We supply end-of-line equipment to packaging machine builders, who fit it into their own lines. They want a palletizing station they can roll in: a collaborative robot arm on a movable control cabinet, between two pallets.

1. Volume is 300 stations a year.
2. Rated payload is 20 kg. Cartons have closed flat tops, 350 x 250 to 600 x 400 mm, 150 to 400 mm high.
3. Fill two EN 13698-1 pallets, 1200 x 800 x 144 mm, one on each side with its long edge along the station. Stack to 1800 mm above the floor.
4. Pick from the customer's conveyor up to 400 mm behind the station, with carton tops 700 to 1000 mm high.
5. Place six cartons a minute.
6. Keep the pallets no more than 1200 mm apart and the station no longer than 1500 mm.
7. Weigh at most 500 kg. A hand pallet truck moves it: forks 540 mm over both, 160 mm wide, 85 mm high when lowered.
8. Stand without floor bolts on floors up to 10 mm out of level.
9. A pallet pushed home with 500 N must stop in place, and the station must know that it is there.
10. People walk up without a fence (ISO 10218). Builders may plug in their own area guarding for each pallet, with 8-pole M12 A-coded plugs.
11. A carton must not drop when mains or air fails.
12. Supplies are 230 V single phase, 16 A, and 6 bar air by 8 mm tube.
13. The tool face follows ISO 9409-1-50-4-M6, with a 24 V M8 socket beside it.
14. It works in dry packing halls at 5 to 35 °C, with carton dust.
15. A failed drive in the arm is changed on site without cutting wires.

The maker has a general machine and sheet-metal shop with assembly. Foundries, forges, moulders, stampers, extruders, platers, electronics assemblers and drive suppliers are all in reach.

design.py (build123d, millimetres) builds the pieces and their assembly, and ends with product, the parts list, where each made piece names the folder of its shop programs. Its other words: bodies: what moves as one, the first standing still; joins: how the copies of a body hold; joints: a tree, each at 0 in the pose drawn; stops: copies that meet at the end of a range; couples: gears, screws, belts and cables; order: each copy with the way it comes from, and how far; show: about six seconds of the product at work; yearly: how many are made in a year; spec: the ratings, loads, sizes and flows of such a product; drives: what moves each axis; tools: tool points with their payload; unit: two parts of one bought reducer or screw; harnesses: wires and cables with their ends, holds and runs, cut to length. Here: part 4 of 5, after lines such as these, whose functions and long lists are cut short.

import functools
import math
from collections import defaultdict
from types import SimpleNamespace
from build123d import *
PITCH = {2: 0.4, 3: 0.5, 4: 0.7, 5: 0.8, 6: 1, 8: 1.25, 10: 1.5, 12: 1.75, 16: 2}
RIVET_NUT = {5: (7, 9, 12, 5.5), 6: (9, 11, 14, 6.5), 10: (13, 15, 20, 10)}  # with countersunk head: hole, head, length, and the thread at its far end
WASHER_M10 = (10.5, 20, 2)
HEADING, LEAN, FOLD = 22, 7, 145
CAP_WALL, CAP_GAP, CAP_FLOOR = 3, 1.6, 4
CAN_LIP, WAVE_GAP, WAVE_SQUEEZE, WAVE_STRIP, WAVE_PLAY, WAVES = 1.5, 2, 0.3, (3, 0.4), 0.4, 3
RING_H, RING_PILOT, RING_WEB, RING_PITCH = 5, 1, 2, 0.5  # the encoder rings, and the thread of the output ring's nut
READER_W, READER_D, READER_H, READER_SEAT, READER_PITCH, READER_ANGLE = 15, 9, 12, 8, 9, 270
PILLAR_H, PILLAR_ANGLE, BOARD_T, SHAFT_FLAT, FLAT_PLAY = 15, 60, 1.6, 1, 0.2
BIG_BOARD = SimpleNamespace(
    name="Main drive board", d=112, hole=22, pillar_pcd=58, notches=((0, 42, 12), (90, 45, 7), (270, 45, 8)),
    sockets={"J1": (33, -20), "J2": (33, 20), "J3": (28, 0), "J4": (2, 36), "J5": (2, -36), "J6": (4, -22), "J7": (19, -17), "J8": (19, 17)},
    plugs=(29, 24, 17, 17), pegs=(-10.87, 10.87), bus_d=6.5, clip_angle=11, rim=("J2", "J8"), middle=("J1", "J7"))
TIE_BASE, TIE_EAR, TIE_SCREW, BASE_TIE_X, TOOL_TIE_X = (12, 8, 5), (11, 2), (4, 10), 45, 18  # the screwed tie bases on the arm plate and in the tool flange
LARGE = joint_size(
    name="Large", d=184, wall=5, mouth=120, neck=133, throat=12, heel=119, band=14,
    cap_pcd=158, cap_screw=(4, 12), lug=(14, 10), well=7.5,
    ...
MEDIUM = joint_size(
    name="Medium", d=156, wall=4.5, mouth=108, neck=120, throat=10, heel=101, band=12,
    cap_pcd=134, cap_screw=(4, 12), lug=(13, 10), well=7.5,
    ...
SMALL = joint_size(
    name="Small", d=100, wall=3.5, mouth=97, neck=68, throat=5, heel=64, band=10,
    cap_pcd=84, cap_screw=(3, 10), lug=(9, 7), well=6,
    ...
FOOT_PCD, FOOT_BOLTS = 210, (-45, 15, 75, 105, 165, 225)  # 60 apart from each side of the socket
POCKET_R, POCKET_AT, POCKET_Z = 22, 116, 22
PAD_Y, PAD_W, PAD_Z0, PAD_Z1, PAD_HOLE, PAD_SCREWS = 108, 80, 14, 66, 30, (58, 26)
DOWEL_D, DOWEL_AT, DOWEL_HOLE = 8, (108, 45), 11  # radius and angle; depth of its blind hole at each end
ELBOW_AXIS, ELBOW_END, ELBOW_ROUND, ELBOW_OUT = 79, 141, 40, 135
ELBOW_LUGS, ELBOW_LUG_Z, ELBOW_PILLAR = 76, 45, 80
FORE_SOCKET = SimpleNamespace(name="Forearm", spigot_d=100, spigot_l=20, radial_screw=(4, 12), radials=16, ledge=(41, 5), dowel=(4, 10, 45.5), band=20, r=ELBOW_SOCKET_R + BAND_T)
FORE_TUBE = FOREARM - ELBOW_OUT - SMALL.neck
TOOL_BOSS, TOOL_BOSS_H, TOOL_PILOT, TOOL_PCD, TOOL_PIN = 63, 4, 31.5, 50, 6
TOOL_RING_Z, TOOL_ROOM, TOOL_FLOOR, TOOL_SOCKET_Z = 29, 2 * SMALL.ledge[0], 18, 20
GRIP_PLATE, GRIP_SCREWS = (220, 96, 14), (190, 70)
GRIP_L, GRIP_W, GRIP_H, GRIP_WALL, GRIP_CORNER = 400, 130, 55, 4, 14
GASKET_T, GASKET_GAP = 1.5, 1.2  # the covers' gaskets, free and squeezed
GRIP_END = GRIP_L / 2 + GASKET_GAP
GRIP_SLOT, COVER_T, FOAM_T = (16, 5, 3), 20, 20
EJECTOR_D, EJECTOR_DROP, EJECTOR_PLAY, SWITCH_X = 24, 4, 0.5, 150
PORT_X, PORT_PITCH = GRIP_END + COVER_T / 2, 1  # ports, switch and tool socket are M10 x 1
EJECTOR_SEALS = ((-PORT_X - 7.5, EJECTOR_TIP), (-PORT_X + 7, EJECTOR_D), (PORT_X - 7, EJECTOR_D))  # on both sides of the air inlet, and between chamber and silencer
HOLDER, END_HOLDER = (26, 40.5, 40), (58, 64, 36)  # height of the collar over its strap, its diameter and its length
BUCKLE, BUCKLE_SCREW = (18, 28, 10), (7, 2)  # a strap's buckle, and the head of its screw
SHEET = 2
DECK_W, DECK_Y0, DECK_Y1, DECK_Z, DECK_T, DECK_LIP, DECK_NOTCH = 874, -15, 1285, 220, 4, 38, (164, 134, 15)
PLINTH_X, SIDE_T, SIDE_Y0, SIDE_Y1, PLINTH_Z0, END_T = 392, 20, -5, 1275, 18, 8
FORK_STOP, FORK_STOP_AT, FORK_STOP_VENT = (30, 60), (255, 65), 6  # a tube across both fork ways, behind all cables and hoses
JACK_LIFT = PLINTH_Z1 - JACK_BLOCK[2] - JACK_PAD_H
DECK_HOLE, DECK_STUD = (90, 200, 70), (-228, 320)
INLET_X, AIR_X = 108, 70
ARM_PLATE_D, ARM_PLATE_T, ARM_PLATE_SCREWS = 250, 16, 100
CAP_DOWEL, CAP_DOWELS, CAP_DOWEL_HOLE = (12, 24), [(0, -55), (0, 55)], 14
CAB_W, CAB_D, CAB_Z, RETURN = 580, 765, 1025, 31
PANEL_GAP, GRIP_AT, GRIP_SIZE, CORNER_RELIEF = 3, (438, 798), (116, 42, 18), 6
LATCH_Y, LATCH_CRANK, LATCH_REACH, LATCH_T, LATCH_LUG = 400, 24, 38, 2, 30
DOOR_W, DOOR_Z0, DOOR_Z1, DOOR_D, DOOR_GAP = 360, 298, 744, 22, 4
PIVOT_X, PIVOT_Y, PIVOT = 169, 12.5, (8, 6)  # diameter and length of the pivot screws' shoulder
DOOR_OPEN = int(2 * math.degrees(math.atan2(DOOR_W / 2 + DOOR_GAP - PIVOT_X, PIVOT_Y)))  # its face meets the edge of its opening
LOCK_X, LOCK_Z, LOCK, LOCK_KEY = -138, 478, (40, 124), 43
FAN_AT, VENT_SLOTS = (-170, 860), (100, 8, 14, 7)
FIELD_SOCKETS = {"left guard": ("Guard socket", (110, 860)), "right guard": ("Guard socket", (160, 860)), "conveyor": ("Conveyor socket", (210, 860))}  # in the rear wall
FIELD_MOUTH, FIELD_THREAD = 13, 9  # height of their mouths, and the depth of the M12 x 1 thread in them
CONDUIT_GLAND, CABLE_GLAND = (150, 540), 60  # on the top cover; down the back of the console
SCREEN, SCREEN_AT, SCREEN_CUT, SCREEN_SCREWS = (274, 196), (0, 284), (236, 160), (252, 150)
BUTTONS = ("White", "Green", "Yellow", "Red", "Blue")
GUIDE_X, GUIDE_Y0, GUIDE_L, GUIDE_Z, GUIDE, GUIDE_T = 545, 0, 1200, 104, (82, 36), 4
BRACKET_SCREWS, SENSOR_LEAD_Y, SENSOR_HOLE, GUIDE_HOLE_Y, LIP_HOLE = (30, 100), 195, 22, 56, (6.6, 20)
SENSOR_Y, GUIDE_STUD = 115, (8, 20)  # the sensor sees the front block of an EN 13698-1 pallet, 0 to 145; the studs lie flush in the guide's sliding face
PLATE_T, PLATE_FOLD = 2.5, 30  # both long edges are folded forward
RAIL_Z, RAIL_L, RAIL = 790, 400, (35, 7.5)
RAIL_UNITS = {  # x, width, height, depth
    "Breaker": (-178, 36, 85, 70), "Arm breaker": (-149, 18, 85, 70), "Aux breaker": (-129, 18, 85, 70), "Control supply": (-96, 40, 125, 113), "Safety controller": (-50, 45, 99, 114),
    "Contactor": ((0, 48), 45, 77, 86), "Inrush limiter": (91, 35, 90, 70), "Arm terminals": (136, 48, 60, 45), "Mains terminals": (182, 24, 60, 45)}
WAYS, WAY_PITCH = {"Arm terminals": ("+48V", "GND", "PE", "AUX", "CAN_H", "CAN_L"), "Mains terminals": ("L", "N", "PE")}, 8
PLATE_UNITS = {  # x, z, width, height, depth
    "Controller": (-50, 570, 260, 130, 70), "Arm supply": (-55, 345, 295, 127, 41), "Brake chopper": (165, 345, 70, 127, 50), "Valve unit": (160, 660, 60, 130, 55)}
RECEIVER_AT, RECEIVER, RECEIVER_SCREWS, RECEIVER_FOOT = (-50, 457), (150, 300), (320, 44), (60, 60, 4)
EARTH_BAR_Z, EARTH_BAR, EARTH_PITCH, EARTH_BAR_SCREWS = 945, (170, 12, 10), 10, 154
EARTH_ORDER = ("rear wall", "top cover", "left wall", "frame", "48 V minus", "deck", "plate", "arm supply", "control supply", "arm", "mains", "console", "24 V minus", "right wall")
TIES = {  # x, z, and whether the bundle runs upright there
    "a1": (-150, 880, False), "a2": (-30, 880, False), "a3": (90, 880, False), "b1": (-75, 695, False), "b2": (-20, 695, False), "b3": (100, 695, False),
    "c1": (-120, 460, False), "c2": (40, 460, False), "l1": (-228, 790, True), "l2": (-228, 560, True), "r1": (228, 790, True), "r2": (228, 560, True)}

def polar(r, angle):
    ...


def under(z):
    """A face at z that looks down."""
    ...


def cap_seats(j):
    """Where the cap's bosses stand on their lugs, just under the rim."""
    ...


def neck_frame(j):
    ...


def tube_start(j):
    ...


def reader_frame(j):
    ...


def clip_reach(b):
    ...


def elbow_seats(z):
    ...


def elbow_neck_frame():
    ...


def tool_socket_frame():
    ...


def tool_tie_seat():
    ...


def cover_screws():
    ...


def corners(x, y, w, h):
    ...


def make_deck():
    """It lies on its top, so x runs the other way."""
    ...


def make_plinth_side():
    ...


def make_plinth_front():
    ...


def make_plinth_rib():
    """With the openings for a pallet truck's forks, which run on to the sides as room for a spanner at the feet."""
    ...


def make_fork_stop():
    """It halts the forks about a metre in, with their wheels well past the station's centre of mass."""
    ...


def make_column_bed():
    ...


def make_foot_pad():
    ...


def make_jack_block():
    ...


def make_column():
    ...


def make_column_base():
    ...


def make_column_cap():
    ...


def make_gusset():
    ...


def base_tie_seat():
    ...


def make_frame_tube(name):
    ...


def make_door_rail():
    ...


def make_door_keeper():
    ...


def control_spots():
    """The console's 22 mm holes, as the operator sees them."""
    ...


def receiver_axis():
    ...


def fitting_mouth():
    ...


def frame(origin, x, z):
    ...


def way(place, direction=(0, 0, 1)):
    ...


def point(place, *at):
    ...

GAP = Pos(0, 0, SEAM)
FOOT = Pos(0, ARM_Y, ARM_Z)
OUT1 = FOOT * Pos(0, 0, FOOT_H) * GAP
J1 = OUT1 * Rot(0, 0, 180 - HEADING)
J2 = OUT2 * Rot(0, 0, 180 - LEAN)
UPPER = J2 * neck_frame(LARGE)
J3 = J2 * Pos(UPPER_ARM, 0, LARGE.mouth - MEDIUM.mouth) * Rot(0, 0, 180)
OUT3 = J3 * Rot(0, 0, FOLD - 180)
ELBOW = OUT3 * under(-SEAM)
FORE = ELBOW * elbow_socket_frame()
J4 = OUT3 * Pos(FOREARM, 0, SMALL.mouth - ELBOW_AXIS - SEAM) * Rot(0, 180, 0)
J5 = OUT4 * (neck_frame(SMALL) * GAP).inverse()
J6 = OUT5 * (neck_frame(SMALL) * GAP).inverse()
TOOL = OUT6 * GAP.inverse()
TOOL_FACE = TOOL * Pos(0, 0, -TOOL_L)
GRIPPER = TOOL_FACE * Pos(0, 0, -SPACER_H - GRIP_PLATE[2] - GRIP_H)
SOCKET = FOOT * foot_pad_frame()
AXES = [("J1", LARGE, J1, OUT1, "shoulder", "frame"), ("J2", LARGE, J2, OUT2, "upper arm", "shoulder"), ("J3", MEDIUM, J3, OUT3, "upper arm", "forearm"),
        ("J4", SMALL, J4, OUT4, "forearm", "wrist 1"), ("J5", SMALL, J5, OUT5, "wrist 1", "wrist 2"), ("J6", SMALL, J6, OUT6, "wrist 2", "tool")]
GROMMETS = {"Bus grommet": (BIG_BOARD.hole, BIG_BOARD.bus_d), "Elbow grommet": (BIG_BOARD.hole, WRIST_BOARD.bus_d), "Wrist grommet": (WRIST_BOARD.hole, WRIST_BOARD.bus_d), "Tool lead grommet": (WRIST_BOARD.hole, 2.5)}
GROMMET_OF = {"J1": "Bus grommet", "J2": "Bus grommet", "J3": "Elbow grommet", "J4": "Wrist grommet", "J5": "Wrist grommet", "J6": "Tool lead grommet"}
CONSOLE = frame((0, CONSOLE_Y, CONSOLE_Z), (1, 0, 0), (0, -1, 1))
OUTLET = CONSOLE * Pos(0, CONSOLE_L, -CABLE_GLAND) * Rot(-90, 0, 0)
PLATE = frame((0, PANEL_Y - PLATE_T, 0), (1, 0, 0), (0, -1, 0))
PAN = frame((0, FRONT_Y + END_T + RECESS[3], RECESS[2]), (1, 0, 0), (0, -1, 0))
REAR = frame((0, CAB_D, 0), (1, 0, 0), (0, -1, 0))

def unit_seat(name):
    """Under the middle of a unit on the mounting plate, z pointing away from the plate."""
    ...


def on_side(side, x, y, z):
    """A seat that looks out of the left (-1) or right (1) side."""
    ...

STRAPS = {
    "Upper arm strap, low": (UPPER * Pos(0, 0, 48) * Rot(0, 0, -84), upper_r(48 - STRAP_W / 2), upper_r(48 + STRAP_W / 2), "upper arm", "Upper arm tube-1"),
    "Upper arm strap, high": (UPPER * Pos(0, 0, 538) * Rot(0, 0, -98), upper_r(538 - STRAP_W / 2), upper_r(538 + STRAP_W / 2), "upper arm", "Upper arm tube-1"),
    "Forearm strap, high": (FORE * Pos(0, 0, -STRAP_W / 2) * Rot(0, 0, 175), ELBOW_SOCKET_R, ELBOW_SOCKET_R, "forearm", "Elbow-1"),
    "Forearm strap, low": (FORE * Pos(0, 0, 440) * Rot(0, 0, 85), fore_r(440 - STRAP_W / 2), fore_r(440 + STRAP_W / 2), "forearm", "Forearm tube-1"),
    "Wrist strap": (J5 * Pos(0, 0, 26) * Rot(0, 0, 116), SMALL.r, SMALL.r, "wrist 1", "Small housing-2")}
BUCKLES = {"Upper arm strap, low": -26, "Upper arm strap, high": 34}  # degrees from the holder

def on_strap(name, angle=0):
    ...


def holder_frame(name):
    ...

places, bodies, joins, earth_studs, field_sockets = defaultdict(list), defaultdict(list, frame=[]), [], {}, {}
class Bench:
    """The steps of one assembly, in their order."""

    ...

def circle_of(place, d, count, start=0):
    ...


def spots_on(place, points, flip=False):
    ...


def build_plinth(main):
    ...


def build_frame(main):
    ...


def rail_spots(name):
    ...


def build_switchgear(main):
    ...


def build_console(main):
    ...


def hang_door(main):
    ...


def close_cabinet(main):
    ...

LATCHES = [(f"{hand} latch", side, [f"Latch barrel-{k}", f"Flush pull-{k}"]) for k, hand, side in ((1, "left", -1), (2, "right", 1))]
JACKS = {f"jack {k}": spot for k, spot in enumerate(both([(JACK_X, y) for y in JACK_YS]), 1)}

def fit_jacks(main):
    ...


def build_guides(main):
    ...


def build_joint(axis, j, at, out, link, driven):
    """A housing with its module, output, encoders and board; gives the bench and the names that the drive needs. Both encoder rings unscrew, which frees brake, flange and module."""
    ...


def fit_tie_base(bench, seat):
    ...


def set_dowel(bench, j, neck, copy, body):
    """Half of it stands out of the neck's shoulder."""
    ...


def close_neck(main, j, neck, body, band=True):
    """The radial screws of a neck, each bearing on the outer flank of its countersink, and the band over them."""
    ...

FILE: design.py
def build_arm(main):
    """Every screw in the arm and the gripper is set with medium threadlocker, but for those of the caps: it cracks PC-ABS, so they go in dry, with a nylon patch."""
    units = {axis[0]: build_joint(*axis) for axis in AXES}
    for axis, j, at, _, link, _ in AXES:
        set_dowel(units[axis].bench, j, at * neck_frame(j), units[axis].housing, link)
    main.many("Dowel 12x24", spots_on(FOOT * Pos(0, 0, -ARM_PLATE_T - CAP_DOWEL[1] / 2), CAP_DOWELS), press="Column cap-1")
    plate = main.put("Arm plate", FOOT)
    main.screws("Cap", (12, 35), spots_on(FOOT * Pos(0, 0, 4), corners(0, 0, ARM_PLATE_SCREWS, ARM_PLATE_SCREWS)))
    fit_tie_base(main, FOOT * base_tie_seat())
    main.put("Dowel 8x20", FOOT * Pos(*polar(*DOWEL_AT), -10), press=plate)
    set_dowel(main, LARGE, OUT1 * GAP.inverse(), main.put("Foot", FOOT), "frame")
    bolts = spots_on(FOOT * Pos(0, 0, POCKET_Z), [polar(FOOT_PCD / 2, angle) for angle in FOOT_BOLTS])
    main.many("Washer M10", bolts, 90)
    main.screws("Cap", (10, 35), [spot * Pos(0, 0, WASHER_M10[2]) for spot in bolts])
    main.put("Supply socket", SOCKET)
    main.screws("Cap", (4, 12), spots_on(SOCKET * Pos(0, 0, 4), corners(0, 0, *PAD_SCREWS)))
    main.put("Supply plug", SOCKET * Pos(0, 0, 28), 20)
    main.put("Plug lever", SOCKET * Pos(0, 0, 28), 40, (0, 1, 0))

    def mount(axis, direction):
        main.join_in(axis, units[axis].bench, direction, 60)

    def fit_tube(piece, place, body, *necks):
        """Both spigots are bonded with epoxy, which also seals them."""
        main.put(piece, place, body=body, glue=necks)

    def fit_cap(name, size, place, travel, body):
        lid = Bench(body)
        cap = lid.put(f"{size} cap", place)
        lid.steps.append({"put": [lid.copy(f"{size} cap gasket", place, glue=cap)], "in_place": "poured"})
        main.join_in(f"{name} cap", lid, way(place), travel)

    mount("J1", way(J1))
    close_neck(main, LARGE, OUT1 * GAP.inverse(), "frame")
    mount("J2", way(J2))
    close_neck(main, LARGE, J1 * neck_frame(LARGE), "shoulder")
    fit_tube("Upper arm tube", UPPER, "upper arm", units["J2"].housing, units["J3"].housing)
    close_neck(main, LARGE, UPPER, "upper arm")
    mount("J3", way(UPPER))
    close_neck(main, MEDIUM, J3 * neck_frame(MEDIUM), "upper arm")
    elbow = Bench("forearm")
    casting = elbow.put("Elbow", ELBOW)
    for j, neck in ((MEDIUM, ELBOW * elbow_neck_frame()), (FORE_SOCKET, FORE)):
        set_dowel(elbow, j, neck, casting, "forearm")
    elbow.many("Pillar M4x80", [ELBOW * Pos(*seat) for seat in elbow_seats(ELBOW_LUG_Z)], 100)
    main.join_in("elbow", elbow, way(ELBOW), 50)
    close_neck(main, MEDIUM, OUT3 * GAP.inverse(), "forearm")
    fit_tube("Forearm tube", FORE, "forearm", casting, units["J4"].housing)
    close_neck(main, FORE_SOCKET, FORE, "forearm", False)
    mount("J4", way(FORE))
    close_neck(main, SMALL, J4 * neck_frame(SMALL), "forearm")
    mount("J5", way(J4, (0, 0, -1)))
    close_neck(main, SMALL, J5 * neck_frame(SMALL), "wrist 1")
    mount("J6", way(J5, (0, 0, -1)))
    close_neck(main, SMALL, J6 * neck_frame(SMALL), "wrist 2")
    tool = Bench("tool")
    set_dowel(tool, SMALL, TOOL, tool.put("Tool flange", TOOL), "tool")
    fit_tie_base(tool, TOOL * tool_tie_seat())
    tool.put("Tool socket", TOOL * tool_socket_frame(), 30)
    main.join_in("tool flange", tool, way(TOOL, (0, 0, -1)), 30)
    close_neck(main, SMALL, TOOL, "tool")
    main.wrap("Light ring", TOOL * Pos(0, 0, -TOOL_RING_Z - SMALL.band), "tool")
    for axis, j, at, _, link, _ in AXES:  # each grommet closes round its bus once the plugs have passed
        units[axis].grommet = main.wrap(GROMMET_OF[axis], at * Pos(0, 0, j.board_z), link)
    fit_cap("elbow", "Elbow", ELBOW, 100, "forearm")
    main.screws("Cap", (4, 12), [ELBOW * Pos(*seat) for seat in elbow_seats(ELBOW_LUG_Z + ELBOW_PILLAR + CAP_FLOOR)], "forearm")
    for axis, j, at, _, link, _ in AXES:
        fit_cap(axis, j.name, at, j.r + 5, link)
        main.many(f"Cap screw M{j.cap_screw[0]}x{j.cap_screw[1]}", [at * Pos(x, y, z + CAP_FLOOR) for x, y, z in cap_seats(j)], 70, body=link)
    return units


def gripper_end(side):
    return GRIPPER * frame((side * GRIP_END, 0, 0), (0, side, 0), (side, 0, 0))


def build_gripper(main):
    main.put("Dowel 6x20", TOOL_FACE * Pos(TOOL_PCD / 2, 0, -12), 30, (0, 0, -1), "tool", press="Tool flange-1")
    main.put("Tool spacer", TOOL_FACE, 30, (0, 0, -1), "tool")
    plate = GRIPPER * Pos(0, 0, GRIP_H)
    main.put("Gripper plate", plate, 30, (0, 0, -1), "tool")
    main.many("Cap screw M6x45", [spot * under(0) for spot in circle_of(plate * Pos(0, 0, 7), TOOL_PCD, 4, 45)], 60, body="tool")
    grip = Bench("tool")
    body = grip.put("Gripper body", GRIPPER)
    for side in (-1, 1):
        grip.put("Gripper gasket", gripper_end(side) * Pos(0, 0, -GASKET_GAP), 40)
        grip.put("Gripper cover", gripper_end(side), 40)
        grip.screws("Cap", (5, 25), spots_on(gripper_end(side) * Pos(0, 0, COVER_T - 6), cover_screws()))
        if side < 0:
            cartridge, axis = Bench("tool"), GRIPPER * Pos(0, 0, GRIP_H / 2 - EJECTOR_DROP) * Rot(0, 90, 0)
            cartridge.put("Ejector", axis)
            for z, d in EJECTOR_SEALS:
                cartridge.wrap("Ejector O-ring" if d == EJECTOR_D else "Ejector tip O-ring", axis * Pos(0, 0, z))
            grip.join_in("ejector", cartridge, way(axis), GRIP_L + 50)
    grip.put("Foam pad", GRIPPER * Pos(0, 0, -FOAM_T), 30, (0, 0, -1), glue=body)
    grip.put("Air fitting", GRIPPER * Pos(-PORT_X, 0, GRIP_H))
    grip.put("Port plug", GRIPPER * Pos(PORT_X, 0, GRIP_H))
    grip.put("Vacuum switch", GRIPPER * Pos(SWITCH_X, 0, GRIP_H))
    main.join_in("gripper", grip, way(GRIPPER, (0, 0, -1)), 60)
    main.screws("Cap", (6, 25), spots_on(plate * Pos(0, 0, GRIP_PLATE[2]), corners(0, 0, *GRIP_SCREWS)), "tool")
    for name, (place, _, _, link, wound_on) in STRAPS.items():
        main.wrap(name, place, link, tie=wound_on)  # closed by hook and loop
        main.put("Conduit end holder" if name == "Wrist strap" else "Conduit holder", holder_frame(name), 40, (1, 0, 0), link)
        if name in BUCKLES:
            seat = on_strap(name, BUCKLES[name]) * Rot(0, 90, 0) * Rot(0, 0, 90)
            main.step([main.copy("Strap buckle", seat, link), main.copy("Buckle screw", seat * Pos(0, 0, BUCKLE[2]), link)], way(seat), 30)


main = Bench()
build_plinth(main)
build_frame(main)
build_switchgear(main)
build_console(main)
hang_door(main)
build_guides(main)
close_cabinet(main)
fit_jacks(main)
units = build_arm(main)
build_gripper(main)


# Rails
#   230 V 16 A   mains lead - mains terminals - isolator - breaker - arm supply and control supply
#   48 V 25 A    arm supply - arm breaker - two contactors in series - inrush limiter - arm terminals - arm cable - the three main boards, looped through the hollow shafts on four
#                wires a pole; the limiter charges the boards' 2800 uF with 10 A at most, the controller keeps the sum of the joints within the supply's 42 A for the seconds
#                of a move, and the chopper takes what the motors give back
#   48 V 10 A    a fuse on the elbow's board - the three wrist boards, on three wires a pole
#   AUX, 48 V 4 A   arm supply - aux breaker - the second poles of both contactors, which nothing bridges - all six boards, which make from it alone 24 V for the brake
#                (on J6 also for the tool socket), 12 V for the gates and 3.3 V for logic and encoders; no motor can feed it
#   24 V 3.8 A   control supply, which limits its own current - controller, safety controller, screen, buttons, lamps, valve, fan, guard and conveyor sockets and pallet sensors
#   Earth        mains lead - mains terminals - earth bar - arm cable, both supplies, their minus poles, and a stud on each piece that is coated on its own;
#                what closes the 48 V rail's fault loop is 6 mm2, as the rail is
#   Two wires in one terminal of a unit share a twin ferrule
# What drives or reads what
#   motor, brake and encoder head of each joint: sockets J3, J4 and J5 of its board, by their own leads
#   controller, safety controller and boards share CAN, a twisted pair that is screened as far as the foot, and ends in 120 ohms at the controller and in 360 on each wrist board
#   two processors on each board read its currents and both its encoders, and each reports to the safety controller in telegrams of its own; either one alone takes
#   the gates' drive away and lets the brake close
#   safety controller: it watches speed, force, place and standstill from those telegrams, and feeds each contactor's coil from an output of its own, with their mirror contacts
#   read back. A limit passed, two processors that differ, a telegram missed for 20 ms or the fall of the controller's WATCHDOG line drops both contactors;
#   without AUX the gates are dead and the brakes close
#   stop button, on two channels: RUN_OK falls, the motors brake the arm on its path, and 0.8 s later both contactors drop (stop category 1); the blue button resets it
#   guard sockets, one for each pallet, with 24 V for a scanner or light curtain: its warning field, on pins 3 and 4, slows the arm to collaborative speed, and its protective
#   field, on pins 5 and 6, has the motors stop it and hold it, watched and powered, while it is on that side (stop category 2). The bridging plug closes the protective
#   pair alone, so that without a guard the arm never leaves collaborative speed
#   to free someone: after a reset, the white button gives hand guiding while it is held, with the motors carrying the arm's weight; without mains the arm is slung,
#   and a 24 V battery on a joint's brake plug, under its cap, lifts that brake
#   valve: it stays as it is when power fails; if the air fails, the receiver behind its non-return valve feeds the ejector for some 8 s, and its pressure switch has the carton set down
#   vacuum switch: tool socket - socket J6 of the last board; valve, conveyor, lamps, buttons and pallet sensors: the controller's lines; fan: 24 V
def end(copy, by, place, at, out, row=(1, 0, 0), **words):
    return {"on": copy, "by": by, "at": point(place, *at), "out": way(place, out), "row": way(place, row), **words}


def socket(axis, ref, **words):
    return {"board": units[axis].board, "ref": ref, **words}


def via(place, *points):
    return [point(place, *at) for at in points]


def joint_leads(axis, j, at):
    """The leads of motor, brake and encoder head rise through the board's notches, and come down into their sockets."""
    unit, top, (_, side), back = units[axis], j.board_z + BOARD_T, j.board.notches[1][:2], j.ring_d / 2 + 0.5 + READER_D
    (motor_x, _), (brake_x, brake_y), (reader_x, reader_y) = [j.board.sockets[ref] for ref in ("J3", "J4", "J5")]
    edge, arch, (size, amps, pins) = max(j.lead_r - 4, j.board.notches[0][1] + 4), top + j.board.plugs[0], j.phases
    leads = {
        "motor": (end(unit.stator, "lead", at, (j.lead_r, 0, j.stack1 + j.winding), (0, 0, 1), (0, 1, 0), pitch=j.lead_hole / 3.3), socket(axis, "J3", fitted_in_place=True),
                  [(j.lead_r, 0, j.can_end + 2), (j.lead_r, 0, j.brake_end), (edge, 0, arch), ((edge + motor_x) / 2, 0, arch + (edge - motor_x) / 2)],
                  [(f"PHASE_{phase}", k, pin, f"{size} PTFE {colour}", amps / len(pair)) for k, (phase, pair, colour) in enumerate(zip("UVW", pins, ("brown", "black", "grey")), 1) for pin in pair]),
        "brake": (end(unit.brake, "lead", at, (0, j.brake_d / 2 - 3, j.brake_end), (0, 0, 1), pitch=1.2), socket(axis, "J4"),
                  [(0, side + 2.5, j.board_z - 3), (0, side + 2.5, top + 10), (brake_x, (side + brake_y) / 2 + 1, top + 17)],
                  [("+24V", 1, 1, "AWG26 PTFE red", j.brake_amps), ("BRAKE", 2, 2, "AWG26 PTFE blue", j.brake_amps)]),
        "encoder": (end(unit.reader, "lead", at, (0, -back, j.brake_end + 5), (0, -1, 0), pitch=0.8), socket(axis, "J5"),
                    [(0, -side - 3, j.board_z - 3), (0, -side - 3, top + 10), (reader_x, (reader_y - side) / 2 - 1, top + 17)],
                    [(net, pin, pin, f"AWG28 PTFE {colour}", 0.05) for pin, (net, colour) in enumerate(
                        (("+3V3", "red"), ("GND", "black"), ("SCK", "yellow"), ("MISO", "green"), ("CS_MOTOR", "white"), ("CS_OUTPUT", "blue")), 1)])}
    return [{"name": f"{axis} {name} lead", "after": unit.board, "ends": {"unit": start, "plug": plug}, "runs": [["unit", length, *via(at, *points), "plug"]],
             "wires": [[net, f"unit.{k}", f"plug.{pin}", kind, load] for net, k, pin, kind, load in wires]}
            for (name, (start, plug, points, wires)), length in zip(leads.items(), j.leads)]


def joint_of(axis):
    return next(row[1:3] for row in AXES if row[0] == axis)


def middle_hold(axis):
    j, at = joint_of(axis)
    return {"by": units[axis].grommet, "at": point(at, 0, 0, j.board_z + BOARD_T / 2), "along": way(at), "after": units[axis].grommet}


def rim_spot(axis):
    board = joint_of(axis)[0].board
    return polar(clip_reach(board), board.clip_angle)


def rim_hold(axis):
    j, at = joint_of(axis)
    return {"by": units[axis].clip, "at": point(at, *rim_spot(axis), j.board_z + BOARD_T / 2), "along": way(at)}


def base_hold(copy, seat, bundle, after):
    return {"tie": copy, "at": point(seat, 0, 0, TIE_BASE[2] + bundle / 2), "along": way(seat, (1, 0, 0)), "after": after}


def arch(axis, ref, to=(0, 0)):
    """From a socket over to the board's middle, or to its rim."""
    j, at = joint_of(axis)
    (x, y), top = j.board.sockets[ref], j.board_z + BOARD_T + j.board.plugs[{"J1": 1, "J2": 1, "J6": 2}.get(ref, 3)]
    return via(at, ((x + to[0]) / 2, (y + to[1]) / 2, top + min(math.dist((x, y), to) / 2, 0.12 * j.d - 2)), (*to, top - 6))


def down_the_shaft(axis):
    j, at = joint_of(axis)
    return via(at, (0, 0, j.tube_end - 5), (0, 0, tube_start(j)))


def out_the_neck(axis):
    j, at = joint_of(axis)
    return via(at, (j.body_d / 2 + 0.06 * j.d, 0.03 * j.d, j.mouth + (j.board_z - j.mouth) / 4))


# Each end of a bus at a board has a power plug and a signal plug. One after the other they pass the hollow shaft and the board's hole, so that no contact is drawn to change a board or a joint
# The pins of a main board's Mini-Fit and of a wrist board's Nano-Fit, the sizes of the power and AUX wires, and the pins of the signal plug
MAIN_BUS = SimpleNamespace(pins={"+48V": (1, 2, 5, 6), "GND": (3, 4, 7, 8)}, wire="AWG18", aux="AWG22")
WRIST_BUS = SimpleNamespace(pins={"+48V": (4, 5, 6), "GND": (1, 2, 3)}, wire="AWG24", aux="AWG24")
SIGNAL_PINS = {"AUX": 1, "CAN_H": 2, "CAN_L": 4}
FOOT_PINS = {"+48V": 1, "GND": 2, "CAN_H": 3, "AUX": 4, "CAN_L": 6, "PE": 7}  # a 6 mm2 contact takes the four wires of a pole


def bus(name, after, size, amps, ends, holds, runs):
    """One length of the loop, held on both sides of its joint. Its fine-stranded wires lie loose in the hollow shaft, the CAN pair twisted but without a jacket.
    Those of the wrist bear 3400 degrees a metre, and a full turn over the 115 mm that lie on the axis asks 3100."""
    def starts(net):
        if "a signal" not in ends:
            return [f"a.{FOOT_PINS[net]}"] * len(size.pins["GND"])
        return [f"a signal.{SIGNAL_PINS[net]}"] if net in SIGNAL_PINS else [f"a.{pin}" for pin in size.pins[net]]

    fused = {"+48V": "+48V_WRISTS>+48V"} if ends["a"].get("ref") == "J6" else {}
    wires = [[fused.get(net, net), start, f"b.{pin}", f"{size.wire} PTFE flex {colour}", amps / len(size.pins[net])]
             for net, colour in (("+48V", "red"), ("GND", "black")) for start, pin in zip(starts(net), size.pins[net])]
    wires += [[net, starts(net)[0], f"b signal.{SIGNAL_PINS[net]}", kind, load] for net, kind, load in (
        ("AUX", f"{size.aux} PTFE flex orange", 2), ("CAN_H", "AWG26 PTFE flex twisted yellow", 0.05), ("CAN_L", "AWG26 PTFE flex twisted green", 0.05))]
    return {"name": name, "after": after, "ends": ends, "holds": holds, "runs": runs, "wires": wires}


def arm_wiring():
    def plugs(name, axis, hold, lengths, refs=None):
        """The two plugs at one end of a bus, and their runs to the clip on that board's rim, or to the grommet in its middle."""
        rim, board = hold.startswith("rim"), joint_of(axis)[0].board
        refs = dict(zip((name, f"{name} signal"), refs or (board.rim if rim else board.middle)))
        return ({plug: socket(axis, ref, keyed="power and signal housings are keyed apart; like sockets are in parallel, and either serves") for plug, ref in refs.items()},
                [[plug, length, *arch(axis, ref, rim_spot(axis) if rim else (0, 0)), hold] for (plug, ref), length in zip(refs.items(), lengths)])

    def link(name, after, size, amps, holds, first, between, last):
        return bus(name, after, size, amps, {**first[0], **last[0]}, holds, first[1] + between + last[1])

    def across(name, neck, mouth, size, amps, to_rim, length, to_middle):
        """From the rim of one board, through the joint that stands on that housing's neck, to the middle of the next board."""
        return link(name, f"@{max(neck, mouth)}", size, amps, {"rim": rim_hold(neck), "middle": middle_hold(mouth)}, plugs("a", neck, "rim", to_rim),
                    [["rim", length, *out_the_neck(neck), *down_the_shaft(mouth)[::-1], "middle"]], plugs("b", mouth, "middle", to_middle))

    inlet = end("Supply socket-1", "lead", SOCKET, (0, 0, -6), (0, 0, -1), pitch=2.5)
    base_holds = {"floor": base_hold("Tie base-1", FOOT * base_tie_seat(), BIG_BOARD.bus_d, "Supply socket-1"), "middle": middle_hold("J1")}
    pillar = {"tie": "Pillar M4x80-2", "at": point(ELBOW, -ELBOW_LUGS / 2, ELBOW_LUGS / 2 - 6.5, ELBOW_LUG_Z + 28), "along": way(ELBOW), "after": "@elbow"}
    tool = end("Tool socket-1", "lead", TOOL * tool_socket_frame(), (0, 0, -12), (0, 0, -1), pitch=1)
    switch = end("Vacuum switch-1", "M8 4", GRIPPER, (SWITCH_X, 0, GRIP_H + 32), (0, 0, 1))
    lines = (("+24V", 1, "brown"), ("TOOL_2", 2, "white"), ("GND", 3, "blue"), ("TOOL_1", 4, "black"))  # pins to IEC 61076-2-104
    return [
        *[lead for axis, j, at, *_ in AXES for lead in joint_leads(axis, j, at)],
        link("Base bus", "@J1", MAIN_BUS, 25, base_holds, ({"a": inlet}, [["a", 125, "floor"]]),
             [["floor", 375, *via(FOOT, (22, 42, 20), (-22, 34, 28), (-18, 2, 45)), *down_the_shaft("J1")[::-1], "middle"]], plugs("b", "J1", "middle", (85, 60))),
        across("Shoulder bus", "J1", "J2", MAIN_BUS, 25, (75, 80), 290, (85, 60)),
        link("Upper arm bus", "@J3", MAIN_BUS, 25, {"rim 2": rim_hold("J2"), "rim 3": rim_hold("J3")}, plugs("a", "J2", "rim 2", (75, 80)),
             [{"via": ["rim 2", 815, *out_the_neck("J2"), *out_the_neck("J3"), "rim 3"], "cover": "braid"}], plugs("b", "J3", "rim 3", (75, 80))),
        link("Forearm bus", "@J4", WRIST_BUS, 10, {"middle": middle_hold("J3"), "pillar": pillar, "rim": rim_hold("J4")}, plugs("a", "J3", "middle", (60, 60), ("J6", "J7")),
             [["middle", 235, *down_the_shaft("J3"), point(ELBOW, -18, 15, ELBOW_LUG_Z - 5), "pillar"],
              {"via": ["pillar", 830, *via(ELBOW, (-15, 22, ELBOW_AXIS + 30), (50, 8, ELBOW_AXIS + 15)), point(FORE, 0, 0, 60), point(FORE, 0, 10, FORE_TUBE), "rim"], "cover": "braid"}],
             plugs("b", "J4", "rim", (55, 60))),
        across("Wrist 1 bus", "J5", "J4", WRIST_BUS, 10, (55, 60), 166, (55, 58)),
        across("Wrist 2 bus", "J6", "J5", WRIST_BUS, 6, (55, 60), 166, (55, 58)),
        {"name": "Tool port lead", "after": "@tool flange", "ends": {"a": socket("J6", "J6"), "b": tool},
         "holds": {"middle": middle_hold("J6"), "floor": base_hold("Tie base-2", TOOL * tool_tie_seat(), GROMMETS["Tool lead grommet"][1], "Tool socket-1")},
         "runs": [["a", 30, *arch("J6", "J6"), "middle", 155, *down_the_shaft("J6"), "floor", 22, "b"]],
         "wires": [[net, f"a.{pin}", f"b.{pin}", f"AWG26 PTFE flex {colour}", 0.3] for net, pin, colour in lines]},
        {"name": "Vacuum switch cable", "ends": {"a": end("Tool socket-1", "M8 4", TOOL * tool_socket_frame(), (0, 0, 8), (0, 0, 1)), "b": switch},
         "runs": [["a", 95, *via(GRIPPER, (SWITCH_X - 35, 0, GRIP_H + 82), (SWITCH_X - 12, 0, GRIP_H + 92)), "b"]],
         "cables": [{"kind": "4x0.14 sensor cable", "d": 3.4, "from": "a", "to": "b", "cores": [[net, str(pin), str(pin), colour, 0.05] for net, pin, colour in lines]}]}]


def collar(name):
    out = (END_HOLDER if name == "Wrist strap" else HOLDER)[0]
    copy = "Conduit end holder-1" if name == "Wrist strap" else f"Conduit holder-{list(STRAPS).index(name) + 1}"
    return {"by": copy, "at": point(holder_frame(name), out, 0, 0), "along": way(holder_frame(name))}


def gland(copy, place, height):
    return {"by": copy, "at": point(place, 0, 0, height / 2), "along": way(place)}


def tie(name, over=5):
    x, z, upright = TIES[name]
    return {"tie": "Mounting plate-1", "at": point(PLATE, x, z, over), "along": [0, 0, 1] if upright else [1, 0, 0]}


def stuck(copy, place, at, along):
    """A self-adhesive tie base."""
    return {"by": "tape", "on": copy, "at": point(place, *at), "along": way(place, along)}


def tied(runs):
    """The longer runs of loose wires are bundled."""
    return [{"via": run, "cover": "ties"} if run[1] > 200 else run for run in runs]


def rail_end(name, side, shift=0, copy=1, depth=22, pitch=5):
    """Screw terminals on top of a unit on the rail (1), or under it (-1)."""
    x, height = rail_spots(name)[copy - 1], RAIL_UNITS[name][2]
    return end(f"{name}-{copy}", "ferrule", PLATE, (x + shift, RAIL_Z + side * height / 2, depth), (0, side, 0), pitch=pitch)


def way_number(block, net):
    return str(WAYS[block].index(net) + 1)


def ways_end(block, side, *nets):
    """The terminals of those ways, or of all, on one side of a terminal block; a pin has its way's number."""
    shifts = {way_number(block, net): (WAYS[block].index(net) - (len(WAYS[block]) - 1) / 2) * WAY_PITCH for net in nets or WAYS[block]}
    return {**rail_end(block, side, sum(shifts.values()) / len(shifts), pitch=WAY_PITCH), "pins": {pin: rail_end(block, side, shift)["at"] for pin, shift in shifts.items()}}


def plate_end(name, by, side, shift=0, **words):
    _, _, _, height, depth = PLATE_UNITS[name]
    return end(f"{name}-1", by, unit_seat(name), (shift, side * height / 2, depth / 2 + 4), (0, side, 0), **words)


def bar_end(side, *names):
    """Those neighbouring ways of the earth bar, entered from above (1) or from below (-1)."""
    x = EARTH_PITCH * (sum(map(EARTH_ORDER.index, names)) / len(names) - (len(EARTH_ORDER) - 1) / 2)
    return end("Earth bar-1", "ferrule", PLATE, (x, EARTH_BAR_Z + side * EARTH_BAR[1] / 2, EARTH_BAR[2] / 2), (0, side, 0), pitch=EARTH_PITCH)


def lug(name):
    stud, seat = earth_studs[name]
    return end(stud, "ring M5", seat, (0, 0, 0), (1, 0, 0), (0, 0, 1))


def console_end(copy, name, depth, by="ferrule", pitch=4):
    return end(copy, by, CONSOLE, (*control_spots()[name], -depth), (0, 0, -1), pitch=pitch)


def air_line():
    """The tube from the valve runs in a corrugated conduit over the outside of the arm."""
    holds = {"top": gland("Conduit fitting-1", Pos(*CONDUIT_GLAND, CAB_Z) * fitting_mouth(), -20), **{f"h{k}": collar(name) for k, name in enumerate(STRAPS, 1)}}
    shoulder = [[-20, 535, 1077], [-150, 525, 1070], [-295, 520, 1060], [-380, 545, 1062], [-418, 565, 1095], [-395, 590, 1180], [-342, 610, 1270], [-290, 622, 1380]]
    elbow = [[-280, 550, 2080], [-240, 475, 2105], [-190, 400, 2095], [-130, 345, 2050], [-70, 335, 1985], [-15, 380, 1930], [15, 460, 1915], [25, 550, 1950], [15, 610, 2020]]
    sheathed = [["top", 955, *shoulder, "h1"], ["h1", 500, "h2"], ["h2", 930, *elbow, "h3"], ["h3", 660, [10, 665, 2185], [10, 740, 2190], [25, 825, 2100], [45, 915, 1950], "h4"], ["h4", 520, [85, 1065, 1745], [20, 1050, 1760], [-70, 1010, 1775], [-130, 1060, 1745], [-110, 1135, 1732], "h5"]]
    inlet = PAN * Pos(AIR_X, 6, SHEET)
    hose = {"kind": "blue PU hose 8x5", "d": 8, "from": "a", "to": "b"}
    return [
        {"name": "Air supply", "after": "@console", "ends": {"a": end("Air inlet-1", "fitting", inlet, (0, 0, -16), (0, 0, -1)), "b": plate_end("Valve unit", "fitting", -1, -15)},
         "runs": [["a", 915, [AIR_X + 5, 150, 100], [DECK_HOLE[0] - 12, DECK_HOLE[1], DECK_Z], [130, 240, 310], [266, 335, 300], [271, 410, 330], [230, 455, 420], "b"]], "cables": [hose]},
        {"name": "Receiver line", "after": "@console", "runs": [["a", 180, "b"]], "cables": [hose],
         "ends": {"a": plate_end("Valve unit", "fitting", -1, 5), "b": end("Air receiver-1", "fitting", unit_seat("Air receiver"), (-RECEIVER[1] / 2 - 10, 0, receiver_axis()), (-1, 0, 0), (0, 1, 0))}},
        {"name": "Air line", "holds": holds, "cables": [hose],
         "ends": {"a": plate_end("Valve unit", "fitting", 1, 15, after="@console"), "b": end("Air fitting-1", "fitting", GRIPPER, (-PORT_X, 0, GRIP_H + 22), (0, 0, 1))},
         "runs": [["a", 425, [CONDUIT_GLAND[0], 520, 930], [*CONDUIT_GLAND, CAB_Z], [CONDUIT_GLAND[0] - 12, CONDUIT_GLAND[1], CAB_Z + 40], "top"], *[{"via": run, "cover": "conduit 23"} for run in sheathed],
                  ["h5", 440, [-80, 1265, 1728], [-160, 1290, 1686], [-235, 1285, 1567], "b"]]}]


def power_wiring():
    """Mains and 48 V keep to the upper, left and lower rows of ties, but for the mains lead, which comes up on the right."""
    arm, inlet = "Arm terminals", PAN * Pos(INLET_X, -12, SHEET)

    def top(block, net):
        return f"{block.split()[0].lower()}.{way_number(block, net)}"

    earths = {"48 V minus": ("dc.5", 6), "deck": ("deck.1", 6), "plate": ("stud.1", 6), "arm supply": ("ac.3", 2.5), "control supply": ("low.3", 2.5),
              "arm": (top(arm, "PE"), 6), "mains": (top("Mains terminals", "PE"), 2.5)}
    ends = {
        "mains": ways_end("Mains terminals", 1), "arm": ways_end(arm, 1, "+48V", "GND", "PE", "AUX"), "k1": rail_end("Contactor", 1, pitch=10), "k2": rail_end("Contactor", 1, copy=2, pitch=10),
        "low": rail_end("Control supply", 1, pitch=7), "in": rail_end("Breaker", 1, pitch=18), "out": rail_end("Breaker", -1, pitch=18),
        "feed": rail_end("Arm breaker", -1), "fused": rail_end("Arm breaker", 1), "tap": rail_end("Aux breaker", -1), "aux": rail_end("Aux breaker", 1), "limiter": rail_end("Inrush limiter", 1, pitch=8),
        "bar": bar_end(-1, *earths), "deck": lug("deck"), "switch": console_end("Isolator-1", "isolator", SHEET + 60, pitch=8), "stud": lug("plate"),
        "ac": plate_end("Arm supply", "ferrule", 1, -115, pitch=9), "dc": plate_end("Arm supply", "ferrule", 1, 45, pitch=12), "chopper": plate_end("Brake chopper", "ferrule", 1, -12, pitch=10)}
    runs = [["mains", 130, "a3"], ["arm", 85, "a3"], ["limiter", 66, "a3"], ["k2", 112, "a3"], ["a3", 125, "a2"], ["k1", 70, "a2"], ["a2", 125, "a1"], ["low", 105, "a1"], ["in", 85, "a1"], ["aux", 65, "a1"],
            ["a1", 155, point(PLATE, -215, 865, 10), "l1"], ["switch", 345, [-200, 250, 900], "a1"], ["out", 230, "l2"], ["l1", 240, "l2"], ["stud", 170, "l2"], ["l2", 190, point(PLATE, -200, 475, 14), "c1"],
            ["ac", 100, "c1"], ["c1", 165, "c2"], ["dc", 110, "c2"], ["c2", 155, point(PLATE, 130, 458, 20), "chopper"], ["feed", 230, point(PLATE, -165, 650, 25), "l2"],
            ["tap", 235, point(PLATE, -160, 680, 45), point(PLATE, -205, 630, 35), "l2"], ["fused", 60, "a1"], ["bar", 82, "a2"], ["l2", 360, point(PLATE, -238, 470, 25), point(PLATE, -232, 300, 25), "deck"]]
    line = [("L", top("Mains terminals", "L"), "switch.1"), ("N", top("Mains terminals", "N"), "switch.2"), ("L1", "switch.3", "in.1"), ("N1", "switch.4", "in.2"), ("L2", "out.1", "ac.1"), ("N2", "out.2", "ac.2"),
            ("L2", "out.1", "low.1"), ("N2", "out.2", "low.2")]
    colours = {"L": "brown", "N": "blue", "P": "green-yellow"}
    direct = [("48V_RAW", "dc.1", "feed.1", 25), ("48V_ON", "fused.1", "k1.1", 25), ("48V_K1", "k1.2", "k2.1", 25), ("48V_K2", "k2.2", "limiter.1", 25), ("GND", "dc.3", "limiter.2", 25),
              ("+48V", "limiter.3", top(arm, "+48V"), 25), ("GND", "limiter.4", top(arm, "GND"), 25), ("+48V", "limiter.3", "chopper.1", 6), ("GND", "dc.4", "chopper.2", 6), ("48V_RAW", "dc.2", "tap.1", 2)]
    aux = [("AUX_ON", "aux.1", "k1.3"), ("AUX_K1", "k1.4", "k2.3"), ("AUX", "k2.4", top(arm, "AUX"))]
    wires = [[net, a, b, f"2.5 mm2 {colours[net[0]]}", 1 if "low" in b else 10] for net, a, b in line]
    wires += [["PE>GND" if "minus" in name else "PE", f"bar.{k}", far, f"{size} mm2 flex green-yellow", 0] for k, (name, (far, size)) in enumerate(earths.items(), 1)]
    wires += [[net, a, b, f"6 mm2 flex {'black' if net == 'GND' else 'red'}", amps] for net, a, b, amps in direct] + [[*wire, "0.75 mm2 orange", 2] for wire in aux]
    cores = [("+48V", "red 6 mm2", 25), ("GND", "black 6 mm2", 25), ("PE", "green-yellow 6 mm2", 0), ("AUX", "orange 0.75 mm2", 2), ("CAN_H", "yellow 0.25 mm2", 0.05), ("CAN_L", "green 0.25 mm2", 0.05)]
    return [
        {"name": "Power", "after": "@console", "ends": ends, "holds": {name: tie(name, 10) for name in ("a1", "a2", "a3", "l1", "l2", "c1", "c2")}, "runs": tied(runs), "wires": wires},
        {"name": "Mains lead", "after": "@console", "holds": {"gland": gland("Cable gland-1", inlet, 26), "r2": tie("r2", 6.5)},
         "ends": {"a": {"by": "open", "at": point(inlet, 0, 0, 45), "out": way(inlet, (0, 0, -1))}, "b": ways_end("Mains terminals", -1)},
         "runs": [["a", 32, "gland"], ["gland", 735, [INLET_X, 165, 95], [DECK_HOLE[0] + 14, DECK_HOLE[1], DECK_Z], [200, 270, 370], [236, 350, 460], "r2"], ["r2", 210, point(PLATE, 212, 660, 18), "b"]],
         "cables": [{"kind": "3x2.5 rubber cable", "d": 11.5, "from": "a", "to": "b",
                     "cores": [[net, *[way_number("Mains terminals", net)] * 2, colours[net[0]], load] for net, load in (("L", 11), ("N", 11), ("PE", 0))]}]},
        {"name": "Arm cable", "holds": {"gland": gland("Arm cable gland-1", OUTLET, 26)},
         "ends": {"a": ways_end(arm, -1), "b": {**end("Supply socket-1", "heavy-duty", SOCKET, (0, 0, 101), (0, 0, 1)), "drawn": "Supply plug-1", "amps": 40, "mm2": 6}},
         "runs": [["a", 835, [136, 365, 670], [140, 285, 610], [130, 205, 680], [70, 195, 850], [10, 255, 990], "gland"], ["gland", 125, "b"]],
         "cables": [{"kind": "3x6 + 1x0.75 hybrid cable with a screened twisted pair 2x0.25", "d": 13.5, "from": "a", "to": "b",
                     "cores": [[net, way_number(arm, net), str(FOOT_PINS[net]), *core] for net, *core in cores]}]}]


def earth_leads():
    """From the bar's upper side to the frame and the cabinet's skin, with slack to lift each piece off; front wall and door are strapped to the frame's post."""
    leads = {
        "rear wall": (bar_end(1, "rear wall"), 585, [[-90, 392, 980], [-150, 375, 945], [-195, 409, 935], [-200, 600, 935], [-190, 735, 962]]),
        "top cover": (bar_end(1, "top cover"), 345, [[-80, 385, 992], [-130, 385, 948], [-150, 415, 938], [-175, 470, 970], [-160, 490, 1010]]),
        "left wall": (bar_end(1, "left wall"), 370, [[-70, 370, 1000], [-190, 300, 965], [-255, 250, 978]]),
        "frame": (bar_end(1, "frame"), 325, [[-60, 380, 1012], [-170, 365, 1010], [-240, 335, 1008]]),
        "console": (bar_end(1, "console"), 310, [[58, 385, 1005], [130, 335, 1040], [135, 275, 1090]]),
        "right wall": (bar_end(1, "right wall"), 345, [[90, 380, 1000], [200, 315, 995], [258, 255, 978]]),
        "front wall": (lug("upper post"), 105, [[222, 28, 700]]),
        "door": (lug("lower post"), 245, [[205, 50, 600], [145, 55, 590], [112, 22, 548]]),
        **{f"{hand} panel": (lug(f"{hand} strap"), 405, [[side * 268, 140, 850], [side * 262, 160, 740], [side * 262, 235, 670], [side * 275, 280, 700]]) for hand, side in (("left", -1), ("right", 1))}}
    return [{"name": f"Earth lead, {name}", "after": "@Right wall" if "panel" in name else "@rear wall", "ends": {"a": start, "b": lug(name)}, "runs": [["a", length, *points, "b"]], "wires": [["PE", "a.1", "b.1", "2.5 mm2 flex green-yellow", 0]]}
            for name, (start, length, points) in leads.items()]

def control_wiring():
    """24 V and signals keep to the middle and right rows of ties."""
    buttons, hands = [name.lower() for name in BUTTONS], ("left", "right")
    ends = {
        "power": plate_end("Controller", "pluggable 5.08 2", 1, -115), "supply": rail_end("Control supply", -1), "k1": rail_end("Contactor", -1, depth=52, pitch=8), "k2": rail_end("Contactor", -1, copy=2, depth=52, pitch=8),
        "safety": rail_end("Safety controller", -1, depth=45, pitch=3.5), "fields": rail_end("Safety controller", -1, depth=72, pitch=3.5),
        "bar": bar_end(-1, "24 V minus"), "in": plate_end("Controller", "pluggable 3.81 8", 1, -30),
        "out": plate_end("Controller", "pluggable 3.81 18", 1, 85), "valve": plate_end("Valve unit", "lead", 1, -15, pitch=2),
        "stop": console_end("Stop button-1", "stop", 44), "screen": end("Touch screen-1", "pluggable 5.08 2", CONSOLE, (80, SCREEN_AT[1] - SCREEN_CUT[1] / 2 + 1, -22), (0, -1, 0)),
        "fan": end("Fan-1", "lead", REAR, (FAN_AT[0] + 60, FAN_AT[1] + 40, 14), (1, 0, 0), (0, 1, 0), pitch=2),
        **{name: end(field_sockets[name], "lead", REAR, (*at, 14), (0, 0, 1), pitch=1.6) for name, (_, at) in FIELD_SOCKETS.items()},
        **{name: console_end(f"{name.title()} button-1", name.title(), 40) for name in buttons},
        **{name: console_end(f"Lamp base-{k}", f"{name} lamp", 22, "lead", 2) for k, name in enumerate(hands, 1)}}
    holds = {**{name: tie(name, 7) for name in ("b1", "b2", "b3", "r1")},
             "back": stuck("Mounting plate-1", PLATE, (215, 860, -PLATE_T - 5.5), (0, 1, 0)), "wall": stuck("Rear wall-1", REAR, (160, 930, SHEET + 5), (1, 0, 0)),
             **{name: stuck("Console-1", CONSOLE, (x, s, -SHEET - over), along) for name, x, s, over, along in (
                 ("d1", 235, 230, 5, (0, 1, 0)), ("d2", 128, 140, 4.5, (1, 0, 0)), ("d3", 0, 140, 4, (1, 0, 0)), ("d4", -128, 140, 3, (1, 0, 0)), ("d5", -160, 300, 2.5, (0, 1, 0)))}}
    runs = [["power", 135, "b1"], ["supply", 46, "b1"], ["b1", 57, "b2"], ["safety", 80, "b2"], ["fields", 105, "b2"], ["in", 100, "b2"], ["k1", 95, "b2"], ["b2", 125, "b3"], ["k2", 125, "b2"], ["out", 110, "b3"],
            ["b3", 240, point(PLATE, 200, 712, 62), "r1"], ["r1", 380, [235, 330, 905], [235, 215, 985], "d1"], ["r1", 285, *via(PLATE, (205, 880, 25), (130, 905, 35)), "bar"],
            ["r1", 235, *via(PLATE, (222, 900, 12), (218, 932, -1), (215, 905, -14)), "back"], ["back", 155, "valve"], ["back", 440, [230, 520, 850], [225, 690, 915], "wall"],
            ["wall", 115, "left guard"], ["wall", 130, point(REAR, 135, 905, 55), "right guard"], ["wall", 110, "conveyor"], ["wall", 285, [0, 748, 920], "fan"],
            ["right", 215, "d1"], ["d1", 155, point(CONSOLE, 200, 178, -12), "d2"], ["stop", 105, "d2"], ["screen", 90, "d2"], ["blue", 90, "d2"], ["d2", 135, "d3"], ["red", 120, "d3"], ["yellow", 90, "d3"], ["green", 110, "d3"],
            ["d3", 135, "d4"], ["white", 90, "d4"], ["d4", 180, point(CONSOLE, -152, 190, -12), "d5"], ["left", 120, "d5"]]
    plus = ["supply.1", "power.1"], ["supply.2", "safety.1", "screen.1", *[f"{name}.1" for name in buttons[::-1]]], ["supply.1", "fan.1"], ["valve.1", "out.17", "conveyor.1"]
    minus = ["supply.3", "power.2", "fan.2"], ["supply.4", "safety.2", "k1.2", "k2.2"], ["valve.2", "out.18", "conveyor.3"], ["supply.4", "screen.2", *[f"{name}.4" for name in buttons[::-1]], "left.4"], ["supply.3", "right.4"]
    wires = [[net, a, b, f"0.5 mm2 {colour}", 1.5] for net, colour, chains in (("+24V", "blue", plus), ("0V", "white", minus)) for chain in chains for a, b in zip(chain, chain[1:])]
    lines = [("STOP_11", "safety.3", "stop.1"), ("STOP_12", "stop.2", "safety.4"), ("STOP_21", "safety.5", "stop.3"), ("STOP_22", "stop.4", "safety.6"),
             ("COIL_1", "safety.7", "k1.1"), ("COIL_2", "safety.8", "k2.1"), ("RESET", "blue.2", "k1.3"), ("MIRROR_1", "k1.4", "k2.3"), ("MIRROR_2", "k2.4", "safety.9"),
             ("STOPPED", "safety.10", "in.5"), ("RUN_OK", "safety.11", "in.8"), ("WATCHDOG", "out.15", "safety.12"),
             ("SUCK", "out.12", "valve.3"), ("DROP", "out.13", "valve.4"), ("AIR_OK", "valve.5", "in.7"), ("CONVEYOR", "out.14", "conveyor.2"), ("CARTON", "conveyor.4", "in.6")]
    wires.append(["0V>PE", "supply.5", "bar.1", "1.5 mm2 green-yellow", 0])
    lines += [(f"{name.upper()}_KEY", f"{name}.2", f"in.{k}") for k, name in enumerate(buttons[:4], 1)] + [(f"{name.upper()}_LIT", f"out.{k}", f"{name}.3") for k, name in enumerate(buttons, 1)]
    lines += [(f"{name.upper()}_{colour}", f"out.{5 + 3 * side + k}", f"{name}.{k}") for side, name in enumerate(hands) for k, colour in enumerate(("RED", "AMBER", "GREEN"), 1)]
    wires += [[*line, "0.25 mm2 violet", 0.3] for line in lines]
    # Supply and protective pair are on the pins that safety sensors with an 8-pole M12 plug use; each guard has a cable of its own
    cores = (("24V", 2, "brown"), ("0V", 7, "blue"), ("FIELD_1", 5, "grey"), ("FIELD_2", 6, "pink"), ("WARN_1", 3, "green"), ("WARN_2", 4, "yellow"))
    guards = [{"kind": "6x0.25 control cable", "d": 4.8, "from": "fields", "to": f"{hand} guard",
               "cores": [[f"{hand.upper()}_{net}", str(len(cores) * side + k), str(pin), colour, 0.25] for k, (net, pin, colour) in enumerate(cores, 1)]} for side, hand in enumerate(hands)]
    screen = end("Touch screen-1", "RJ45", CONSOLE, (0, SCREEN_AT[1], -36), (0, 0, -1))
    x, z, _, _, depth = PLATE_UNITS["Controller"]

    def behind_stop(x):
        """On the fork stop's front, where no fork comes."""
        return stuck("Fork stop-1", Pos(0, *FORK_STOP_AT), (x, -FORK_STOP[0] / 2 - 3, 15), (1, 0, 0))

    def safety_can(side):
        return end("Safety controller-1", "pluggable 3.81 3", PLATE, (rail_spots("Safety controller")[0], RAIL_Z + 22 * side, RAIL[1] + RAIL_UNITS["Safety controller"][3]), (0, 0, 1), keyed="the two CAN sockets are in parallel, and either serves")

    def can_link(name, ends, run, first, last):
        """The screen is earthed in the shell of the controller's plug, and looped through pin 3 of the safety controller's."""
        return {"name": name, "after": "@rear wall", "ends": dict(zip("ab", ends)), "runs": [["a", *run, "b"]],
                "cables": [{"kind": "2x0.25 screened twisted pair, 120 ohm", "d": 4.5, "from": "a", "to": "b",
                            "cores": [[net, a, b, colour, 0.05] for net, a, b, colour in zip(("CAN_H", "CAN_L"), first, last, ("yellow", "green"))]}]}

    sensors = [{"name": f"{name.title()} pallet sensor lead", "after": "@rear wall",
                "holds": {"outer": behind_stop(side * 300), "inner": behind_stop(DECK_HOLE[0] + side * 90), "deck": stuck("Deck-1", Pos(0, 0, DECK_Z), (45 + 15 * side, 300, 3), (0, 1, 0))},
                "ends": {"a": end(f"Pallet sensor-{k}", "lead", on_side(side, GUIDE_X, SENSOR_Y, GUIDE_Z), (0, 0, -50), (0, 0, -1)),
                         "b": plate_end("Controller", "pluggable 3.81 3", -1, 85 + 15 * side, fitted_in_place=True, keyed="coding pins")},
                "runs": [["a", 260, *[[side * x, SENSOR_LEAD_Y, GUIDE_Z] for x in (PLINTH_X + SIDE_T + 15, PLINTH_X - 20)], "outer"], ["outer", length, "inner"],
                         ["inner", 290, [DECK_HOLE[0] + side * 25, DECK_HOLE[1] + 15, 140], [DECK_HOLE[0] + side * 8, DECK_HOLE[1] + 16, DECK_Z + 8], "deck"],
                         ["deck", 305, [40 + 15 * side, 345, 300], "b"]],
                "cables": [{"kind": "3x0.34 sensor cable", "d": 4.7, "from": "a", "to": "b",
                            "cores": [["+24V", "1", "1", "brown", 0.05], ["0V", "2", "2", "blue", 0.05], [f"{name.upper()}_PALLET", "3", "3", "black", 0.01]]}]}
               for k, side, name, length in ((1, -1, "left", 302), (2, 1, "right", 122))]
    return [
        {"name": "Control", "after": "@rear wall", "ends": ends, "holds": holds, "runs": tied(runs), "wires": wires, "cables": guards},
        {"name": "Screen link", "after": "@rear wall", "ends": {"a": screen, "b": end("Controller-1", "RJ45", PLATE, (x, z + 52, depth), (0, 0, 1))},
         "runs": [["a", 430, [-35, 225, 860], [-75, 225, 700], "b"]], "cables": [{"kind": "Cat6 patch cable", "d": 5.5, "from": "a", "to": "b", "amps": 0.1}]},
        can_link("CAN link", (end("Controller-1", "D-sub 9", PLATE, (x + 100, z + 52, depth), (0, 0, 1)), safety_can(-1)),
                 [250, *via(PLATE, (35, 665, 170), (-30, 740, 178))], "72", "12"),  # pins to CiA 303-1
        can_link("Arm CAN link", (safety_can(1), ways_end("Arm terminals", 1, "CAN_H", "CAN_L")),
                 [380, *via(PLATE, (-15, 830, 172), (100, 880, 120), (150, 885, 55))], "12", [way_number("Arm terminals", net) for net in ("CAN_H", "CAN_L")]),
        *sensors]


harnesses = arm_wiring() + power_wiring() + earth_leads() + control_wiring() + air_line()


# ---------------------------------------------------------------- the product
STEEL, SHEET_STEEL, CASTING, ALUMINIUM = "mild steel S235", "steel DC01", "aluminium A356", "aluminium 6061-T6"
GREY, TEAL, YELLOW, BLUE, BLUE_PLASTIC, PALE_BLUE = "#4a4b52 paint", "#3fa3b4 paint", "#e8b80e paint", "#434866 paint", "#434866 plastic", "#9db4e2 plastic"


def copies(name, piece):
    return [place * piece for place in places[name]]


def made(folder, material, finish):
    return {"folder": folder, "material": material, "finish": finish}


def bought(name, finish=None, material=None, grams=None, threads=None):
    entry = {"bought": name, "finish": finish, "material": material, "grams": grams, "threads": threads}
    return {key: value for key, value in entry.items() if value}


def ring(d, count, start=0):
    return [polar(d / 2, start + 360 * k / count) for k in range(count)]


def tapped(spots, m, z, depth, pitch=None):
    return [{"male": False, "d": m, "pitch": pitch or PITCH[m], "from": [x, y, z], "to": [x, y, z + depth]} for x, y in spots]


def male(m, z0, z1, pitch=None):
    return [{"male": True, "d": m, "pitch": pitch or PITCH[m], "from": [0, 0, z0], "to": [0, 0, z1]}]


def field_socket(poles):
    threads = male(16, 0, -14, 1.5) + tapped([(0, 0)], 12, FIELD_MOUTH, -FIELD_THREAD, 1)
    return bought(f"M12 panel socket, female, {poles} poles, A-coded, M16 x 1.5 thread, with leads", "nickel", "brass", 22, threads)


def rivet_nut_thread(m):
    _, _, length, thread = RIVET_NUT[m]
    return tapped([(0, 0)], m, thread - length, -thread)


def brake_threads(j):
    head = [point(reader_frame(j), 0, y * READER_PITCH / 2, 0)[:2] for y in (-1, 1)]
    return tapped(ring(j.board.pillar_pcd, 3, PILLAR_ANGLE), 3, j.brake_end, -8) + tapped(head, 2, j.brake_end, -7)


def reducer(j):
    return f"strain wave reducer, high-torque hollow cup unit {j.gear} with crossed roller bearing, {j.ratio} to 1, {j.peak} N m peak"


def motor(j):
    return f"frameless torque motor {j.stator_d} x {j.stack}, 48 V, {j.motor}"


def brake(j):
    return f"spring-applied hollow-shaft brake {j.brake_nm} N m, 24 V, {j.brake_d} x {j.brake_l}"


def bearing(bore, d, width):
    return f"thin section bearing {bore} x {d} x {width}, radial, sealed"


def wave_spring(j, grams):
    return {**bought(f"wave spring washer for a bearing {j.bearing[1]} across, free height 3.2, 60 N at {WAVE_GAP}", "blackened steel", "spring steel", grams), "flexible": True}


def encoder_ring(j, bits, fixing):
    return f"magnetic encoder ring {j.ring_d} x {RING_H}, absolute {bits} bit, for {fixing}"


def ring_nut(m, grams):
    return bought(f"slotted ring nut M{m} x {RING_PITCH}", "stainless steel", "stainless steel", grams, tapped([(0, 0)], m, 0, RING_H - RING_WEB, RING_PITCH))


def grommet(name, grams):
    hole, bore = GROMMETS[name]
    return bought(f"split cable grommet for a {hole} mm hole, gripping {bore} mm", "black rubber", "silicone", grams)


def axis_joints():
    """Each axis, from the base out, and the rotor that drives it. The ranges are the bare arm's: on the station the controller's limits keep it off the cabinet and within its air line's length."""
    joints = []
    for axis, j, at, _, link, driven in AXES:
        on, moves = (driven, link) if axis in ("J1", "J2") else (link, driven)
        travel = [FOLD - 160, FOLD + 160] if axis == "J3" else [-360, 360]
        hinge = {"type": "hinge", "at": point(at, 0, 0, 0), "axis": way(at, (0, 0, -1) if axis == "J3" else (0, 0, 1))}
        joints += [{"name": axis, "on": on, "moves": moves, "range": travel, **hinge}, {"name": f"{axis} rotor", "on": link, "moves": f"{axis} rotor", **hinge}]
    return joints


def cabinet_joints():
    door = {"name": "door", "type": "hinge", "on": "frame", "moves": "door", "at": [PIVOT_X, PIVOT_Y, DOOR_Z0], "axis": [0, 0, 1], "range": [0, DOOR_OPEN], "after": {"lock": 90}, "holds_by": "hand"}
    lock = {"name": "lock", "type": "hinge", "on": "door", "moves": "lock", "at": [LOCK_X, 0, LOCK_Z + LOCK_KEY], "axis": [0, -1, 0], "holds_by": ["Lock barrel-1", "Lock case-1"]}
    jacks = [{"name": body, "type": "screw", "on": "frame", "moves": body, "at": [x, y, 0], "axis": [0, 0, 1], "pitch": PITCH[12], "range": [0, 360 * int(JACK_LIFT / PITCH[12])]} for body, (x, y) in JACKS.items()]
    latches = [{"name": name, "type": "hinge", "on": "frame", "moves": name, "at": [side * CAB_W / 2, LATCH_Y, GRIP_AT[1]], "axis": [1, 0, 0], "range": [0, 90], "holds_by": pair} for name, side, pair in LATCHES]
    return [door, lock, *latches, *jacks]


if __name__ == "__main__":
    assembly = Compound(children=[
        *copies("Deck", make_deck()),  # Deck
        *copies("Plinth side", make_plinth_side()),  # Plinth side
        *copies("Plinth front", make_plinth_front()),  # Plinth front
        *copies("Plinth rib", make_plinth_rib()),  # Plinth rib
        *copies("Fork stop", make_fork_stop()),  # Fork stop
        *copies("Column bed", make_column_bed()),  # Column bed
        *copies("Foot pad", make_foot_pad()),  # Foot pad
        *copies("Jack block", make_jack_block()),  # Jack block
        *copies("Column", make_column()),  # Column
        *copies("Column base", make_column_base()),  # Column base
        *copies("Column cap", make_column_cap()),  # Column cap
        *copies("Gusset", make_gusset()),  # Gusset
        *copies("Door keeper", make_door_keeper()),  # Door keeper
        *copies("Door rail", make_door_rail()),  # Door rail
        *copies("Low rail", make_frame_tube("Low rail")),  # Low rail
        *copies("Top rail", make_frame_tube("Top rail")),  # Top rail
        *copies("Front post", make_frame_tube("Front post")),  # Front post
        *copies("Rear post", make_frame_tube("Rear post")),  # Rear post
        *copies("Slope rail", make_frame_tube("Slope rail")),  # Slope rail
        *copies("Cross rail", make_frame_tube("Cross rail")),  # Cross rail
